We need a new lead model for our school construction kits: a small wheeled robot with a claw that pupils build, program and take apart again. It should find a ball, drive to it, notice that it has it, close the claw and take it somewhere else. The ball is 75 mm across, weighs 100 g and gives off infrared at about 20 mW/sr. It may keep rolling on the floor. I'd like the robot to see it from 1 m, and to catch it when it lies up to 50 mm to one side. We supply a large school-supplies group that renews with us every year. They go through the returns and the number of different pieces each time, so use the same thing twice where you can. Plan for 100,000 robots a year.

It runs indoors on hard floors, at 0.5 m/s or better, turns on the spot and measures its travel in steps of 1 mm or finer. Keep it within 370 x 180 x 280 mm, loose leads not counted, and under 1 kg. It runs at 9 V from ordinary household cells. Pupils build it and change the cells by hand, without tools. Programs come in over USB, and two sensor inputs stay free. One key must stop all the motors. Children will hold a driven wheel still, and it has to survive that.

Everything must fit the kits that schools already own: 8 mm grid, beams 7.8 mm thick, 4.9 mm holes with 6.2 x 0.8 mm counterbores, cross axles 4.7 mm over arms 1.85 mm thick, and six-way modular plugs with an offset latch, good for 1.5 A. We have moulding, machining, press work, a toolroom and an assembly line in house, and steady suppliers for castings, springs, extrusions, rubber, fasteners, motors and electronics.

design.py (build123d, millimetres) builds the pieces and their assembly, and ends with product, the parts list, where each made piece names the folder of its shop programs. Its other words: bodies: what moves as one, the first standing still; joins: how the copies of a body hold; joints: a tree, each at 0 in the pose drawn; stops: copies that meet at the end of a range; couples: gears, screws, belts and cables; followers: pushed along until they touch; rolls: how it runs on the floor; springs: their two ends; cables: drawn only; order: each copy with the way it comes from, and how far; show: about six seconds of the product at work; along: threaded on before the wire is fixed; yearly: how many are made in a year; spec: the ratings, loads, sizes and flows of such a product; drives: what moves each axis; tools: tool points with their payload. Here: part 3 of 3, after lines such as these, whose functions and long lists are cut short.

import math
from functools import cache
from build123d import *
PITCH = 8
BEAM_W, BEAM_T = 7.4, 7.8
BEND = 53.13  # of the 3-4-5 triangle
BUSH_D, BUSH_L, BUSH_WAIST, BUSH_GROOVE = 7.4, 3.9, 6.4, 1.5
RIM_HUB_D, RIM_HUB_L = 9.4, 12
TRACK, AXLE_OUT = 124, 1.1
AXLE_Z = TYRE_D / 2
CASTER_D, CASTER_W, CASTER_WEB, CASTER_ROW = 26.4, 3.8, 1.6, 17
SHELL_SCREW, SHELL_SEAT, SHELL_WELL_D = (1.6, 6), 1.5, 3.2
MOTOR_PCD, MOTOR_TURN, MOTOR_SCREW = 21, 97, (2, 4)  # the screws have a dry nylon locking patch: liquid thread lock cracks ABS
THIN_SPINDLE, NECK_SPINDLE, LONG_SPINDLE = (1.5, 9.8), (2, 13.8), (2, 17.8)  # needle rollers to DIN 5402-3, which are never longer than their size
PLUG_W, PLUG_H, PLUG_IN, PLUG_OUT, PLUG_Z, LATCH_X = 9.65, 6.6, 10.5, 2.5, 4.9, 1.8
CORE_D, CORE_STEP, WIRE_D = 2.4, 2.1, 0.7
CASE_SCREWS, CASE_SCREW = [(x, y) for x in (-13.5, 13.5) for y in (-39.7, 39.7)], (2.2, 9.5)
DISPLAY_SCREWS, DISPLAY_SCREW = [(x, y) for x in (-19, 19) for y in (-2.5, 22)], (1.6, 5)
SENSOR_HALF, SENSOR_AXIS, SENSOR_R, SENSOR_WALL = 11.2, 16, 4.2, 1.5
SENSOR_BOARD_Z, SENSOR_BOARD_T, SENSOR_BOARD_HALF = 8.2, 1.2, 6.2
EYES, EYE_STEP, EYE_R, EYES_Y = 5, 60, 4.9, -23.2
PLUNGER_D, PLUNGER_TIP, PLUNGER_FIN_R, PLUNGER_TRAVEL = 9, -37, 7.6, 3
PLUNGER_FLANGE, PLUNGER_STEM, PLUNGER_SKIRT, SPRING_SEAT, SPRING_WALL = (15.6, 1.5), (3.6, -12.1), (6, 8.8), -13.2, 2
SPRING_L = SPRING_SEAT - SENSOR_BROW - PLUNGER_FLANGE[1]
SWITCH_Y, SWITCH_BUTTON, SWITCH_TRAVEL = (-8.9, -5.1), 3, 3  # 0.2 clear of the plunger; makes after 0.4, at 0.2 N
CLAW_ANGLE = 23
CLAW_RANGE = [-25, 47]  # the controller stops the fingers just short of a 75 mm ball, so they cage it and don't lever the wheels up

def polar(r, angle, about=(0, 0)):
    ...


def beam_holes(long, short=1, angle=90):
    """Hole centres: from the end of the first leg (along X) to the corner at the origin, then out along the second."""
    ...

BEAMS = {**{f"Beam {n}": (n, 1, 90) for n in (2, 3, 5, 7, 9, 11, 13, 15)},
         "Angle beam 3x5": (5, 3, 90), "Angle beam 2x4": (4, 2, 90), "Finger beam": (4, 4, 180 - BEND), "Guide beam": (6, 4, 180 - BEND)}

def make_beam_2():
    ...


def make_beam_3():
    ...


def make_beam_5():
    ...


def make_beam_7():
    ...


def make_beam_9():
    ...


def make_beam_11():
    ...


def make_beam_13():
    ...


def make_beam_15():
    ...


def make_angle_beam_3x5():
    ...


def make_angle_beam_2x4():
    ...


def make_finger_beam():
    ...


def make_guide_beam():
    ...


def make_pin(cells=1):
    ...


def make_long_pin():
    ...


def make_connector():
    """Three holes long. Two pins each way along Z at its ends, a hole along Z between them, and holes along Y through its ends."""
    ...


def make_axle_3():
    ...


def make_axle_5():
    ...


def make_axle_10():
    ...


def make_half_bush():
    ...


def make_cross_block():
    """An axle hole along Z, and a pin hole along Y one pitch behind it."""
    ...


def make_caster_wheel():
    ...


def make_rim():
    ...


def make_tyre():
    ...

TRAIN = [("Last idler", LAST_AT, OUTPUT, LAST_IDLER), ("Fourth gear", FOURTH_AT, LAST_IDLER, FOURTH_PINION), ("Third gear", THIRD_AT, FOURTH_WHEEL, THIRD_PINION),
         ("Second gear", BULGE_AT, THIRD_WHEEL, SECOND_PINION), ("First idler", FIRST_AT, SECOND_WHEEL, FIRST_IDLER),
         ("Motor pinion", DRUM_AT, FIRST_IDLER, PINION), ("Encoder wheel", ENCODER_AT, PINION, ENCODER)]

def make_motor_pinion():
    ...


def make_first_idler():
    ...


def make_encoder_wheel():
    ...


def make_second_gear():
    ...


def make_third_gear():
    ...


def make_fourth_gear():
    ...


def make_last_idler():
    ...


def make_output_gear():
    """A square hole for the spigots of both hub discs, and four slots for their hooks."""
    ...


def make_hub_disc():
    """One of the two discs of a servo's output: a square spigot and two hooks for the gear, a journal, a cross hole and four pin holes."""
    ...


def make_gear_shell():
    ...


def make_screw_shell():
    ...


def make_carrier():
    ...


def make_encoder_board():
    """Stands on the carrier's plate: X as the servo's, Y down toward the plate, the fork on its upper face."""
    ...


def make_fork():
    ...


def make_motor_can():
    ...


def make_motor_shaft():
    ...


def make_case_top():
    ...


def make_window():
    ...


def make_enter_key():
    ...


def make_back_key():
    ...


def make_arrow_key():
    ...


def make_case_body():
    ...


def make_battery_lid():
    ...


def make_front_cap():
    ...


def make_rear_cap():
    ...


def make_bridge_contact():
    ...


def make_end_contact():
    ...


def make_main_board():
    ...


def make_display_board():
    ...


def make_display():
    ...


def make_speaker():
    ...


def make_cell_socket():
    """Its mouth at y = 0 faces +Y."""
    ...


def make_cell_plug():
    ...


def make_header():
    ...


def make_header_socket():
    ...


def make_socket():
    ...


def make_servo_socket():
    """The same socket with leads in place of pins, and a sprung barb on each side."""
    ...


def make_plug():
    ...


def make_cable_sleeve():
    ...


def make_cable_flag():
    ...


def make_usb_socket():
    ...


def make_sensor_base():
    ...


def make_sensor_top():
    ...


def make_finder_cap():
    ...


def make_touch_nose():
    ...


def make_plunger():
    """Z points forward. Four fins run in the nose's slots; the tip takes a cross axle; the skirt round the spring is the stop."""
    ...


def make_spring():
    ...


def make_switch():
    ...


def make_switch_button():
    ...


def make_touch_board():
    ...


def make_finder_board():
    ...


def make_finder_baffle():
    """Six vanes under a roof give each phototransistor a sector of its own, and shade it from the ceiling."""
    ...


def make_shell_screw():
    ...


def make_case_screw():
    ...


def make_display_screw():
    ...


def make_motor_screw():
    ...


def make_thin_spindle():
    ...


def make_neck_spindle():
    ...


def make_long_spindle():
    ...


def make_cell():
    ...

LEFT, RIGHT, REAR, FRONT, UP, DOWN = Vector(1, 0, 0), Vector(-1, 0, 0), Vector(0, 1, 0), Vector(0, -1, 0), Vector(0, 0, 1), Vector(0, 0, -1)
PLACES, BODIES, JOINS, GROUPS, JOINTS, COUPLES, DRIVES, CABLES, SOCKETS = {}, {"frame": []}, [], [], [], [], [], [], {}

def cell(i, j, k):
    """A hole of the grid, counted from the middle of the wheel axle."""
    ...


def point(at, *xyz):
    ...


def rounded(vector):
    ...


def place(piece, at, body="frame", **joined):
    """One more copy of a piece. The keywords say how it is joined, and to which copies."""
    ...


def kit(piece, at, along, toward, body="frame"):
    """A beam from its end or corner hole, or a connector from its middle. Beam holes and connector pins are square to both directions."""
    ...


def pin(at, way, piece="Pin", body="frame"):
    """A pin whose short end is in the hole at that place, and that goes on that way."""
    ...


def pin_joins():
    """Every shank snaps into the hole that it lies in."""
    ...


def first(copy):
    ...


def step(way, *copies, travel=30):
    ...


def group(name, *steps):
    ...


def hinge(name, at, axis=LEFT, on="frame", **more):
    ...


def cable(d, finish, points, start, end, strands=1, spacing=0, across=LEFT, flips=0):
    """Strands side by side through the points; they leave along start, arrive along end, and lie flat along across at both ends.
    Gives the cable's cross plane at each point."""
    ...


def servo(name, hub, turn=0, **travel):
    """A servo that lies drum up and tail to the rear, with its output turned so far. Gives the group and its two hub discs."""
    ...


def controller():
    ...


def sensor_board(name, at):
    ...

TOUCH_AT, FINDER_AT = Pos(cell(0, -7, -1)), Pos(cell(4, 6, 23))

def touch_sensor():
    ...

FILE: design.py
def finder():
    at = FINDER_AT
    base = place("Sensor base", at)
    pcb, add_socket = sensor_board("finder", at)
    inside = group("finder board", first(pcb), add_socket,
                   step(UP, place("Finder baffle", at * Pos(0, EYES_Y, SENSOR_BOARD_Z + SENSOR_BOARD_T), press=pcb)),
                   step(FRONT, place("Finder cap", at)))
    return group("finder", first(base), step(UP, inside), step(UP, place("Sensor top", at, snap=base)))


# ---------------------------------------------------------------- the robot
def on_axle(side, x):
    return Plane((side * x, 0, AXLE_Z), REAR, LEFT * side).location


def chassis_side(side, name):
    """Built on its servo, layer by layer: the side frame with guide and sensor bracket, the tail, and the wheel's axle."""
    out, inward, wheel = LEFT * side, RIGHT * side, f"{name} wheel"
    at = lambda i, j, k: cell(side * i, j, k)
    unit, discs = servo(wheel, at(3, 0, 0))
    axle_copy = place("Axle 10", on_axle(side, 5 * PITCH + AXLE_OUT), wheel, press=discs)
    return axle_copy, group(
        f"{name} side", first(unit),
        step(out, *[pin(at(3, j, 2), out, "Long pin") for j in (1, 2)]),
        step(out, kit("Beam 5", at(4, 0, 2), REAR, UP)),
        step(out, *[pin(at(4, j, 2), out, "Long pin") for j in (0, 4)]),
        step(out, kit("Beam 7", at(5, 1, 2), FRONT, UP), kit("Connector", at(5, 3, 2), REAR, out)),
        step(out, *[pin(at(5, j, 2), out) for j in (-1, -3)], pin(at(6, -4, 2), inward, "Long pin"), pin(at(6, -5, 2), inward, "Blue long pin")),
        step(out, kit("Angle beam 3x5", at(6, 0, 2), REAR, DOWN), kit("Connector", at(6, -2, 2), REAR, out), kit("Beam 9", at(6, -4, 2), FRONT, UP)),
        # guide
        step(inward, *[pin(at(6, j, 2), inward) for j in (-10, -12)]),
        step(inward, kit("Connector", at(5, -11, 2), REAR, out)),
        step(DOWN, kit("Guide beam", at(5, -12, 1), Vector(*polar(1, side * BEND - 90)), REAR)),
        # bracket of the touch sensor; its inner layers
        step(inward, kit("Angle beam 2x4", at(4, -5, 2), DOWN, REAR)),
        step(inward, *[pin(at(4, -5, k), inward, "Long pin") for k in (0, 1)]),
        step(inward, kit("Beam 5", at(3, -5, -1), UP, REAR)),
        step(inward, kit("Angle beam 3x5", at(2, -5, -1), FRONT, UP), pin(at(3, -5, 3), inward)),
        step(inward, *[pin(at(2, j, -1), inward) for j in (-6, -9)]),
        step(inward, kit("Beam 5", at(1, -5, -1), FRONT, UP)),
        # foot of the post; its inner layers
        step(DOWN, kit("Beam 7", at(3, 7, -1), REAR, UP)),
        step(out, *[pin(at(5, j, -1), inward, "Long pin") for j in (7, 9)], *[pin(at(3, j, -1), out) for j in (11, 13)]),
        step(out, kit("Angle beam 3x5", at(5, 5, -1), REAR, UP), kit("Beam 7", at(4, 11, -1), REAR, UP)),
        step(out, *[pin(at(5, j, k), out) for j, k in ((5, -1), (5, 1), (6, -1), (8, -1))]),
        step(out, kit("Connector", at(6, 7, -1), REAR, out)),
        # tail; its inner layers
        step(inward, kit("Connector", at(3, 16, -1), REAR, UP)),
        step(inward, kit("Beam 5", at(2, 15, -1), REAR, UP)),
        step(out, *[pin(at(2, j, -1), out, "Long pin") for j in (18, 19)]),
        *[step(out, kit("Beam 2", at(i, 18, -1), REAR, UP)) for i in (3, 4)],
        step(UP, pin(at(3, 17, -1), UP)),
        # axle
        step(out, axle_copy, travel=60),
        step(inward, place("Half bush", on_axle(side, 1.25 * PITCH), wheel, press=axle_copy)))


def road_wheel(side, name, axle_copy):
    out, wheel, bush = LEFT * side, f"{name} wheel", (RIM_HUB_L + PITCH / 2) / 2
    rim = place("Rim", on_axle(side, TRACK / 2), wheel, press=axle_copy)
    tyred = group(wheel, first(rim), step(out, place("Tyre", on_axle(side, TRACK / 2), wheel, snap=rim)))  # stretched over the flanges
    bushes = [step(out, place("Half bush", on_axle(side, TRACK / 2 + x), wheel, press=axle_copy)) for x in (-bush, bush, bush + PITCH / 2)]
    return [bushes[0], step(out, tyred, travel=40), *bushes[1:]]


def caster():
    """A cross beam for the tail, and under it a trailing pair of wheels. The tail rests on a solid stack of three bushes."""
    top, low = cell(0, CASTER_ROW, 0), Vector(0, CASTER_ROW * PITCH, CASTER_D / 2)
    hub = Plane(low + REAR * PITCH, REAR, LEFT).location
    hinge("caster swivel", top, UP)
    hinge("caster roll", hub.position, on="caster swivel")
    stem = place("Axle 5", Pos(top + DOWN * 1.5 * PITCH), "caster swivel")
    axle_copy = place("Axle 3", hub, "caster roll")
    wheels = [place("Caster wheel", hub * Pos(0, 0, side * (BEAM_T + CASTER_W) / 2), "caster roll", press=axle_copy) for side in (1, -1)]
    fork = group("caster fork", first(place("Cross block", Plane(low, REAR, UP).location, "caster swivel", press=stem)),
                 step(UP, stem), step(LEFT, axle_copy), step(LEFT, wheels[0]), step(RIGHT, wheels[1]),
                 *[step(UP, place("Caster bush", Pos(low + UP * (BEAM_T / 2 + (n + 0.5) * BUSH_L)), "caster swivel", press=stem)) for n in range(3)])
    return group("caster", first(kit("Beam 7", cell(-3, CASTER_ROW, 0), LEFT, REAR)),
                 step(DOWN, *[pin(cell(i, CASTER_ROW, 0), DOWN) for i in (-1, 1)]),
                 step(DOWN, kit("Beam 3", cell(-1, CASTER_ROW, -1), LEFT, REAR)),
                 step(DOWN, fork),
                 step(UP, place("Caster bush", Pos(top + UP * 0.75 * PITCH), "caster swivel", press=stem)))


def post(side, name):
    """Carries the controller, and the rail of the claw. The controller comes off these pins for a change of cells."""
    out, inward = LEFT * side, RIGHT * side
    at = lambda i, k: cell(side * i, 5, k)
    return group(f"{name} post", first(kit("Beam 9", at(5, 2), UP, REAR)),
                 step(inward, *[pin(at(5, k), inward) for k in (8, 10)]),
                 step(out, *[pin(at(5, k), out) for k in (2, 5, 6)]),
                 step(out, kit("Beam 7", at(6, -1), UP, REAR)))


CLAW_AXIS = cell(0, -14, 7)
ARM_WAY, ARM_UP = Vector(0, *polar(1, 180 - CLAW_ANGLE)), Vector(0, *polar(1, 90 - CLAW_ANGLE))


def claw_side(side):
    """One arm with a finger at each end, and the beams that hang the servo on that side's rail."""
    out = LEFT * side
    at = lambda i, j, k=6: cell(side * i, j, k)
    arm = lambda i, n: CLAW_AXIS + out * i * PITCH + ARM_WAY * n * PITCH
    return [step(out, *[pin(at(1, j), out, "Long pin") for j in (-5, -7)], kit("Connector", arm(2, 0), ARM_WAY, ARM_UP, "claw")),
            step(out, kit("Beam 3", at(2, -7), REAR, UP)),
            step(out, kit("Beam 7", at(3, -7), REAR, UP), kit("Beam 13", arm(3, -6), ARM_WAY, ARM_UP, "claw")),
            step(out, *[pin(at(3, j), out) for j in (-2, -4)], *[place("Pin", Plane(arm(3.5, n), ARM_WAY, out).location, "claw") for n in (-5, -3, 3, 5)]),
            step(out, kit("Beam 5", at(4, -5), REAR, UP), *[kit("Finger beam", arm(4, 5 * end), ARM_WAY * -end, ARM_UP * -end, "claw") for end in (1, -1)]),
            step(out, kit("Connector", at(5, -2), REAR, UP))]


def claw_seat():
    """Two short beams on each side of the front cross beam. The claw's frame lies on them, and is pinned to them."""
    sides = (-1, 1)
    return [step(UP, *[pin(cell(side * i, -1, 3), UP, "Long pin") for side in sides for i in (3, 4)]),
            *[step(UP, *[kit(piece, cell(side * 3, -1, k), LEFT * side, REAR) for side in sides]) for piece, k in (("Beam 2", 4), ("Beam 3", 5))]]


def claw():
    unit, _ = servo("claw", CLAW_AXIS, -CLAW_ANGLE, range=CLAW_RANGE)
    return group("claw", first(unit), *claw_side(-1), *claw_side(1), plug("claw", UP))

def mast():
    return group("mast", first(kit("Beam 15", cell(6, 9, 9), UP, REAR)),
                 step(RIGHT, *[pin(cell(6, 9, k), RIGHT, "Long pin") for k in (9, 10)], *[pin(cell(6, 9, k), RIGHT) for k in (21, 23)]),
                 step(RIGHT, kit("Angle beam 3x5", cell(5, 9, 23), FRONT, DOWN), kit("Beam 2", cell(5, 9, 9), UP, REAR)),  # the spacer at the foot
                 step(RIGHT, *[pin(cell(5, j, 23), RIGHT) for j in (5, 7)]),
                 step(RIGHT, finder()))


def mouth(name):
    """Where the cable leaves the plug in that socket, and which way."""
    at = SOCKETS[name][0]
    return point(at, 0, -PLUG_OUT, PLUG_Z), point(at, 0, -1, 0) - at.position


def plug(name, side, out=PLUG_IN + 0.5):
    """The plug comes from that side, and is then pushed into its socket."""
    at, copy = SOCKETS[name]
    return {"put": [place("Plug", at, snap=copy)], "path": [rounded(mouth(name)[1] * out), rounded(side * 40)]}


right_axle, right_side = chassis_side(-1, "right")
left_axle, left_side = chassis_side(1, "left")
STEPS = [first(touch_sensor()),
         plug("touch", LEFT, 16),
         step(RIGHT, *[pin(cell(-1, j, -1), LEFT, "Long pin") for j in (-7, -8)]),
         step(RIGHT, right_side, travel=40),
         step(LEFT, left_side, travel=40),
         step(UP, kit("Beam 13", cell(-6, -1, 3), LEFT, REAR), kit("Beam 11", cell(-5, 2, 3), LEFT, REAR)),
         step(DOWN, kit("Beam 13", cell(-6, -3, 1), LEFT, REAR), kit("Beam 15", cell(-7, 8, -2), LEFT, REAR), travel=40),
         *claw_seat(),
         step(UP, caster(), travel=60),
         step(RIGHT, post(-1, "right"), travel=50),
         step(LEFT, controller(), travel=100),
         step(LEFT, post(1, "left"), travel=50),
         *[plug(name, UP) for name in "CBA"],  # the motor ports and the claw's socket face each other: all are plugged while the claw is off its pins
         step(UP, claw(), travel=80),
         step(UP, *[pin(cell(i, -1, 7), DOWN, "Long pin") for i in (-5, 5)]),
         {"put": [kit("Beam 11", cell(-5, -1, 7), LEFT, REAR)], "path": [rounded(UP * PITCH), rounded(RIGHT * 100)]},  # from the side, under the leads
         *[step(LEFT * side, kit("Beam 9", cell(side * 6, -3, 6), REAR, UP)) for side in (-1, 1)],  # rails from the posts to the claw
         step(LEFT, mast(), travel=50),
         *road_wheel(-1, "right", right_axle), *road_wheel(1, "left", left_axle),
         *[plug(name, REAR) for name in ("1", "2", "finder", "left wheel", "right wheel")]]

CABLE_FLIPS = {"C": -1}  # half turns along a cable
CABLE_WAYS = {
    ("finder", "2"): [(31.5, 75, 236.5), (26, 118, 219), (17, 164, 195), (3, 208, 170), (-15, 243, 143),
                      (-27, 250, 126), (-31, 234, 115), (-27, 203, 105), (-18, 177, 100), (-10, 148, 104)],
    ("C", "claw"): [(-7.5, -9.5, 115), (-12.5, -17, 121.5), (-13.5, -28.5, 129), (-1, -35.5, 131), (12.5, -26.5, 137.5), (17, -17.5, 149),
                    (11.5, -9.5, 156.5), (-1, -1.5, 158.5), (-9, -2.5, 152.5), (-10, -5, 142.5), (-9.5, -7, 133.5), (-0.5, -5.5, 118)],
    ("1", "touch"): [(-23, 145, 106), (-29, 170, 89), (-33, 181, 71), (-30, 178, 55), (-22, 162, 52), (-8, 140, 53),
                     (0, 110, 48), (0, 60, 40), (0, 0, 33), (0, -24, 38)],
    ("A", "left wheel"): [(23.5, -14, 111), (19, -22, 100), (15, -19, 87), (15, -4, 79.5), (14, 20, 78.5), (9, 100, 78.5), (1, 135, 80), (-25, 146, 66),
                          (-38, 147, 53), (-50, 154, 37), (-56, 167, 27), (-53, 181, 25), (-32, 195, 30), (-14, 196, 39), (6, 196, 44), (24, 180, 52), (25, 135, 60)],
    ("B", "right wheel"): [(9.5, -11.5, 110.5), (9, -15, 100), (7, -13, 87), (5, -2, 79.5), (3, 20, 78.5), (0, 95, 78.5), (8, 135, 68), (15, 168, 48),
                           (13, 183, 38), (3, 189, 34), (-9, 181, 36), (-19, 150, 47), (-23, 125, 56)]}


def flat_cable(ends):
    (start, leaves), (end, out) = map(mouth, ends)
    return cable(CORE_D, "black rubber", [start, *CABLE_WAYS[ends], end], leaves, -out, 3, CORE_STEP, flips=CABLE_FLIPS.get(ends[0], 0))


SECTIONS = {ends[0]: flat_cable(ends) for ends in CABLE_WAYS}
STEPS += [{"put": [place(piece, at.location)], "in_place": "wound"} for piece, at in (("Cable sleeve", SECTIONS["finder"][1]), ("Cable flag", SECTIONS["C"][-4]))]


def copies(piece, shape):
    return [at * shape for at in PLACES[piece]]


if __name__ == "__main__":
    long_pin, half_bush = make_long_pin(), make_half_bush()
    assembly = Compound(children=[
        *copies("Beam 2", make_beam_2()),  # Beam 2
        *copies("Beam 3", make_beam_3()),  # Beam 3
        *copies("Beam 5", make_beam_5()),  # Beam 5
        *copies("Beam 7", make_beam_7()),  # Beam 7
        *copies("Beam 9", make_beam_9()),  # Beam 9
        *copies("Beam 11", make_beam_11()),  # Beam 11
        *copies("Beam 13", make_beam_13()),  # Beam 13
        *copies("Beam 15", make_beam_15()),  # Beam 15
        *copies("Angle beam 3x5", make_angle_beam_3x5()),  # Angle beam 3x5
        *copies("Angle beam 2x4", make_angle_beam_2x4()),  # Angle beam 2x4
        *copies("Finger beam", make_finger_beam()),  # Finger beam
        *copies("Guide beam", make_guide_beam()),  # Guide beam
        *copies("Pin", make_pin()),  # Pin
        *copies("Long pin", long_pin),  # Long pin
        *copies("Blue long pin", long_pin),  # Blue long pin
        *copies("Connector", make_connector()),  # Connector
        *copies("Axle 3", make_axle_3()),  # Axle 3
        *copies("Axle 5", make_axle_5()),  # Axle 5
        *copies("Axle 10", make_axle_10()),  # Axle 10
        *copies("Half bush", half_bush),  # Half bush
        *copies("Caster bush", half_bush),  # Caster bush
        *copies("Cross block", make_cross_block()),  # Cross block
        *copies("Caster wheel", make_caster_wheel()),  # Caster wheel
        *copies("Rim", make_rim()),  # Rim
        *copies("Tyre", make_tyre()),  # Tyre
        *copies("Gear shell", make_gear_shell()),  # Gear shell
        *copies("Screw shell", make_screw_shell()),  # Screw shell
        *copies("Carrier", make_carrier()),  # Carrier
        *copies("Hub disc", make_hub_disc()),  # Hub disc
        *copies("Output gear", make_output_gear()),  # Output gear
        *copies("Last idler", make_last_idler()),  # Last idler
        *copies("Fourth gear", make_fourth_gear()),  # Fourth gear
        *copies("Third gear", make_third_gear()),  # Third gear
        *copies("Second gear", make_second_gear()),  # Second gear
        *copies("First idler", make_first_idler()),  # First idler
        *copies("Motor pinion", make_motor_pinion()),  # Motor pinion
        *copies("Encoder wheel", make_encoder_wheel()),  # Encoder wheel
        *copies("Encoder board", make_encoder_board()),  # Encoder board
        *copies("Fork", make_fork()),  # Fork
        *copies("Motor can", make_motor_can()),  # Motor can
        *copies("Motor shaft", make_motor_shaft()),  # Motor shaft
        *copies("Thin spindle", make_thin_spindle()),  # Thin spindle
        *copies("Neck spindle", make_neck_spindle()),  # Neck spindle
        *copies("Long spindle", make_long_spindle()),  # Long spindle
        *copies("Motor screw", make_motor_screw()),  # Motor screw
        *copies("Shell screw", make_shell_screw()),  # Shell screw
        *copies("Case top", make_case_top()),  # Case top
        *copies("Case body", make_case_body()),  # Case body
        *copies("Battery lid", make_battery_lid()),  # Battery lid
        *copies("Front cap", make_front_cap()),  # Front cap
        *copies("Rear cap", make_rear_cap()),  # Rear cap
        *copies("Window", make_window()),  # Window
        *copies("Enter key", make_enter_key()),  # Enter key
        *copies("Back key", make_back_key()),  # Back key
        *copies("Arrow key", make_arrow_key()),  # Arrow key
        *copies("Bridge contact", make_bridge_contact()),  # Bridge contact
        *copies("End contact", make_end_contact()),  # End contact
        *copies("Cell", make_cell()),  # Cell
        *copies("Main board", make_main_board()),  # Main board
        *copies("Display board", make_display_board()),  # Display board
        *copies("Display", make_display()),  # Display
        *copies("Speaker", make_speaker()),  # Speaker
        *copies("Header", make_header()),  # Header
        *copies("Header socket", make_header_socket()),  # Header socket
        *copies("Cell socket", make_cell_socket()),  # Cell socket
        *copies("Cell plug", make_cell_plug()),  # Cell plug
        *copies("USB socket", make_usb_socket()),  # USB socket
        *copies("Socket", make_socket()),  # Socket
        *copies("Servo socket", make_servo_socket()),  # Servo socket
        *copies("Plug", make_plug()),  # Plug
        *copies("Cable sleeve", make_cable_sleeve()),  # Cable sleeve
        *copies("Cable flag", make_cable_flag()),  # Cable flag
        *copies("Case screw", make_case_screw()),  # Case screw
        *copies("Display screw", make_display_screw()),  # Display screw
        *copies("Sensor base", make_sensor_base()),  # Sensor base
        *copies("Sensor top", make_sensor_top()),  # Sensor top
        *copies("Touch nose", make_touch_nose()),  # Touch nose
        *copies("Plunger", make_plunger()),  # Plunger
        *copies("Spring", make_spring()),  # Spring
        *copies("Switch", make_switch()),  # Switch
        *copies("Switch button", make_switch_button()),  # Switch button
        *copies("Touch board", make_touch_board()),  # Touch board
        *copies("Finder cap", make_finder_cap()),  # Finder cap
        *copies("Finder baffle", make_finder_baffle()),  # Finder baffle
        *copies("Finder board", make_finder_board()),  # Finder board
    ])


def made(folder, material, finish, **more):
    return {"folder": folder, "material": material, "finish": finish, **more}


def bought(name, finish, material, grams, **more):
    return {"bought": name, "finish": finish, "material": material, "grams": grams, **more}


DARK, GREY, LIGHT, ORANGE, BLACK, WHITE = "#4d5254 plastic", "#9aa0a4 plastic", "#d6d6d2 plastic", "#f2661c plastic", "black plastic", "#f4f1e6 plastic"
POM, MOTOR, SWITCH = "acetal (POM)", "brushed DC motor 9 V 2 A stall, 8200 rpm, can 30 x 19, D-shaft 2, suppressed (varistor ring and capacitors inside)", "detector switch, 3 mm travel, makes at 0.4 mm and 0.2 N, right angle, 12 V 50 mA"
ROLLER = "needle roller DIN 5402-3 %g x %g, hardened and ground"

product = {
    "name": "Two-wheel kit robot with a front claw",
    "yearly": 100000,
    "pieces": {
        **{piece: made(piece.lower().replace(" ", "_"), "ABS", DARK) for piece in BEAMS},
        "Pin": made("pin", POM, BLACK),
        "Long pin": made("long_pin", POM, BLACK),
        "Blue long pin": made("long_pin", POM, "#1450b4 plastic"),
        "Connector": made("connector", POM, GREY),
        "Axle 3": made("axle_3", POM, GREY),
        "Axle 5": made("axle_5", POM, GREY),
        "Axle 10": made("axle_10", POM, BLACK),
        "Half bush": made("half_bush", POM, "#f2c313 plastic"),
        "Caster bush": made("half_bush", POM, GREY),
        "Cross block": made("cross_block", POM, GREY),
        "Caster wheel": made("caster_wheel", POM, GREY),
        "Rim": made("rim", "ABS", WHITE),
        "Tyre": made("tyre", "rubber", "black rubber"),
        "Gear shell": made("gear_shell", "ABS", LIGHT),
        "Screw shell": made("screw_shell", "ABS", LIGHT),
        "Carrier": made("carrier", "ABS", DARK),
        "Hub disc": made("hub_disc", POM, ORANGE),
        "Output gear": made("output_gear", POM, WHITE),
        **{piece: made(piece.lower().replace(" ", "_"), POM, WHITE if piece == "Motor pinion" else BLACK) for piece, *_ in TRAIN},
        "Case top": made("case_top", "ABS", LIGHT),
        "Case body": made("case_body", "ABS", DARK),
        "Battery lid": made("battery_lid", "ABS", GREY),
        "Front cap": made("front_cap", "ABS", DARK),
        "Rear cap": made("rear_cap", "ABS", DARK),
        "Window": made("window", "PC", "clear"),
        "Enter key": made("enter_key", "silicone", "#f2661c rubber"),
        "Back key": made("back_key", "silicone", "#4d5254 rubber"),
        "Arrow key": made("arrow_key", "silicone", "#9aa0a4 rubber"),
        "Bridge contact": made("bridge_contact", "phosphor bronze", "nickel", flexible=True),
        "End contact": made("end_contact", "phosphor bronze", "nickel", flexible=True),
        "Sensor base": made("sensor_base", "ABS", DARK),
        "Sensor top": made("sensor_top", "ABS", LIGHT),
        "Touch nose": made("touch_nose", "ABS", DARK),
        "Plunger": made("plunger", POM, ORANGE),
        "Spring": made("spring", "stainless steel 304", "stainless steel"),
        "Finder cap": made("finder_cap", "PC", BLACK),
        "Finder baffle": made("finder_baffle", "ABS", BLACK),
        **{f"{name} board": made(f"{name.lower()}_board", "FR4", "green") for name in ("Main", "Display", "Encoder", "Touch", "Finder")},
        "Motor can": bought(MOTOR, "zinc steel", "steel", 42, threads=[{"male": False, "d": MOTOR_SCREW[0], "pitch": 0.4, "from": [*p, 0], "to": [*p, -4]}
                                                                    for p in (polar(MOTOR_PCD / 2, MOTOR_TURN + a) for a in (0, 180))]),
        "Motor shaft": bought(MOTOR, "steel", "steel", 0.6),
        "Fork": bought("slotted photo-interrupter, two channels, 5 V", BLACK, "PC", 0.3),
        "Socket": bought("modular socket 6P6C, offset latch, 1.5 A", GREY, "PBT-GF30", 2),
        "Servo socket": bought("snap-in modular socket 6P6C with leads, offset latch, 1.5 A", GREY, "PA6", 2),
        "Plug": bought("modular plug 6P6C, offset latch, 1.5 A", "clear", "PC", 1),
        "Cable sleeve": bought("label tape 12 mm, wrapped", WHITE, "PET", 0.07, flexible=True),
        "Cable flag": bought("label tape 12 mm, as a flag", WHITE, "PET", 0.15, flexible=True),
        "USB socket": bought("USB type B socket, right angle", "nickel", "brass", 3.5),
        "Header": bought("pin header 1 x 12, 2 mm pitch", BLACK, "PBT-GF30", 0.5),
        "Header socket": bought("socket strip 1 x 12, 2 mm pitch", BLACK, "PBT-GF30", 0.8),
        "Cell socket": bought("wire-to-board socket, 2 way, 2 mm pitch, side entry, keyed, 6.5 A", BLACK, "PA6", 0.2),
        "Cell plug": bought("wire-to-board plug, 2 way, 2 mm pitch, keyed and latched, 6.5 A", BLACK, "PA6", 0.1),
        "Display": bought("graphic LCD 100 x 64, 3.3 V", "#8c8b80 plastic", "glass", 8),
        "Speaker": bought("speaker 20 mm 16 ohm 0.5 W", BLACK, "steel", 2.5),
        "Switch": bought(SWITCH, BLACK, "PA6", 0.6),
        "Switch button": bought(SWITCH, BLACK, "PA6", 0.1),
        "Cell": {"bought": "CELL AA", "grams": 23},
        "Shell screw": {"bought": "TAPPING %gx%g" % SHELL_SCREW},
        "Case screw": {"bought": "TAPPING %gx%g" % CASE_SCREW},
        "Display screw": {"bought": "TAPPING %gx%g" % DISPLAY_SCREW},
        "Motor screw": {"bought": "ISO7045 M%gx%g" % MOTOR_SCREW},
        "Thin spindle": bought(ROLLER % THIN_SPINDLE, "steel", "steel", 0.14),
        "Neck spindle": bought(ROLLER % NECK_SPINDLE, "steel", "steel", 0.34),
        "Long spindle": bought(ROLLER % LONG_SPINDLE, "steel", "steel", 0.44),
    },
    "bodies": BODIES,
    "joins": JOINS + pin_joins(),
    "joints": JOINTS,
    "couples": COUPLES,
    "drives": DRIVES,
    "tools": [{"on": "Finger beam-1", "at": rounded(point(PLACES["Finger beam"][0], *beam_holes(*BEAMS["Finger beam"])[-1])), "payload_kg": 0.1}],  # a ball, which is caged and rolls on the floor
    "stops": [{"joint": "plunger", "at": 0, "between": ["Plunger-1", "Touch nose-1"]},
              {"joint": "plunger", "at": PLUNGER_TRAVEL, "between": ["Plunger-1", "Sensor top-1"]},
              {"joint": "button", "at": SWITCH_TRAVEL, "between": ["Switch button-1", "Switch-1"]}],
    "followers": [{"joint": "button", "between": ["Switch button-1", "Plunger-1"], "toward": -1}],
    "springs": [{"copy": "Spring-1", "from": ["frame", rounded(point(TOUCH_AT, 0, SPRING_SEAT, SENSOR_AXIS))],
                 "to": ["plunger", rounded(point(TOUCH_AT, 0, SPRING_SEAT - SPRING_L, SENSOR_AXIS))]}],
    "rolls": {"along": rounded(FRONT), "wheels": [["right wheel", "Tyre-1"], ["left wheel", "Tyre-2"], ["caster roll", "Caster wheel-1", "Caster wheel-2"]]},
    # Rails: 9 V from six AA cells, 2 A in steady work and 3.3 A at most, through a keyed plug, a 2.6 A resettable fuse and a polarity guard; from there one switch to the regulators, one to the bridges.
    # 5 V, 0.2 A, by regulator, for co-processor, sound (0.3 W), encoders and sensors; 3.3 V, 0.1 A, by regulator, for processor, radio and display.
    # Port A: bridge and two encoder inputs -> flat cable -> left servo. Port B: the same -> right servo. Port C: the same -> claw servo.
    # In each servo six wires join socket and encoder board, and two leads go on to the motor, behind a 0.75 A resettable fuse.
    # Each bridge is limited to 1 A, and the controller switches off a motor that stands still at that limit for 1 s.
    # Port 1: analogue input -> flat cable -> touch switch. Port 2: 5 V and I2C -> flat cable -> finder.
    # The back key is the stop button: it clears a latch that cuts the bridges' rail until a program is started again.
    # The reset key behind the pin hole switches everything off, whatever the firmware does. There is no brake and no fan.
    "cables": CABLES,
    "order": GROUPS + STEPS,
    "show": [{"move": {"claw": CLAW_RANGE[0]}, "seconds": 0.8},
             {"move": {"roll": 220}, "seconds": 1.8},
             {"move": {"plunger": PLUNGER_TRAVEL}, "seconds": 0.3},
             {"move": {"claw": CLAW_RANGE[1]}, "seconds": 0.8},
             {"move": {"roll": 0}, "seconds": 1.8},
             {"move": {"claw": 0, "plunger": 0}, "seconds": 0.7}],
    "spec": {"grams": 850, "volts": 9},  # the mass is an estimate, summed from the kit's units
}
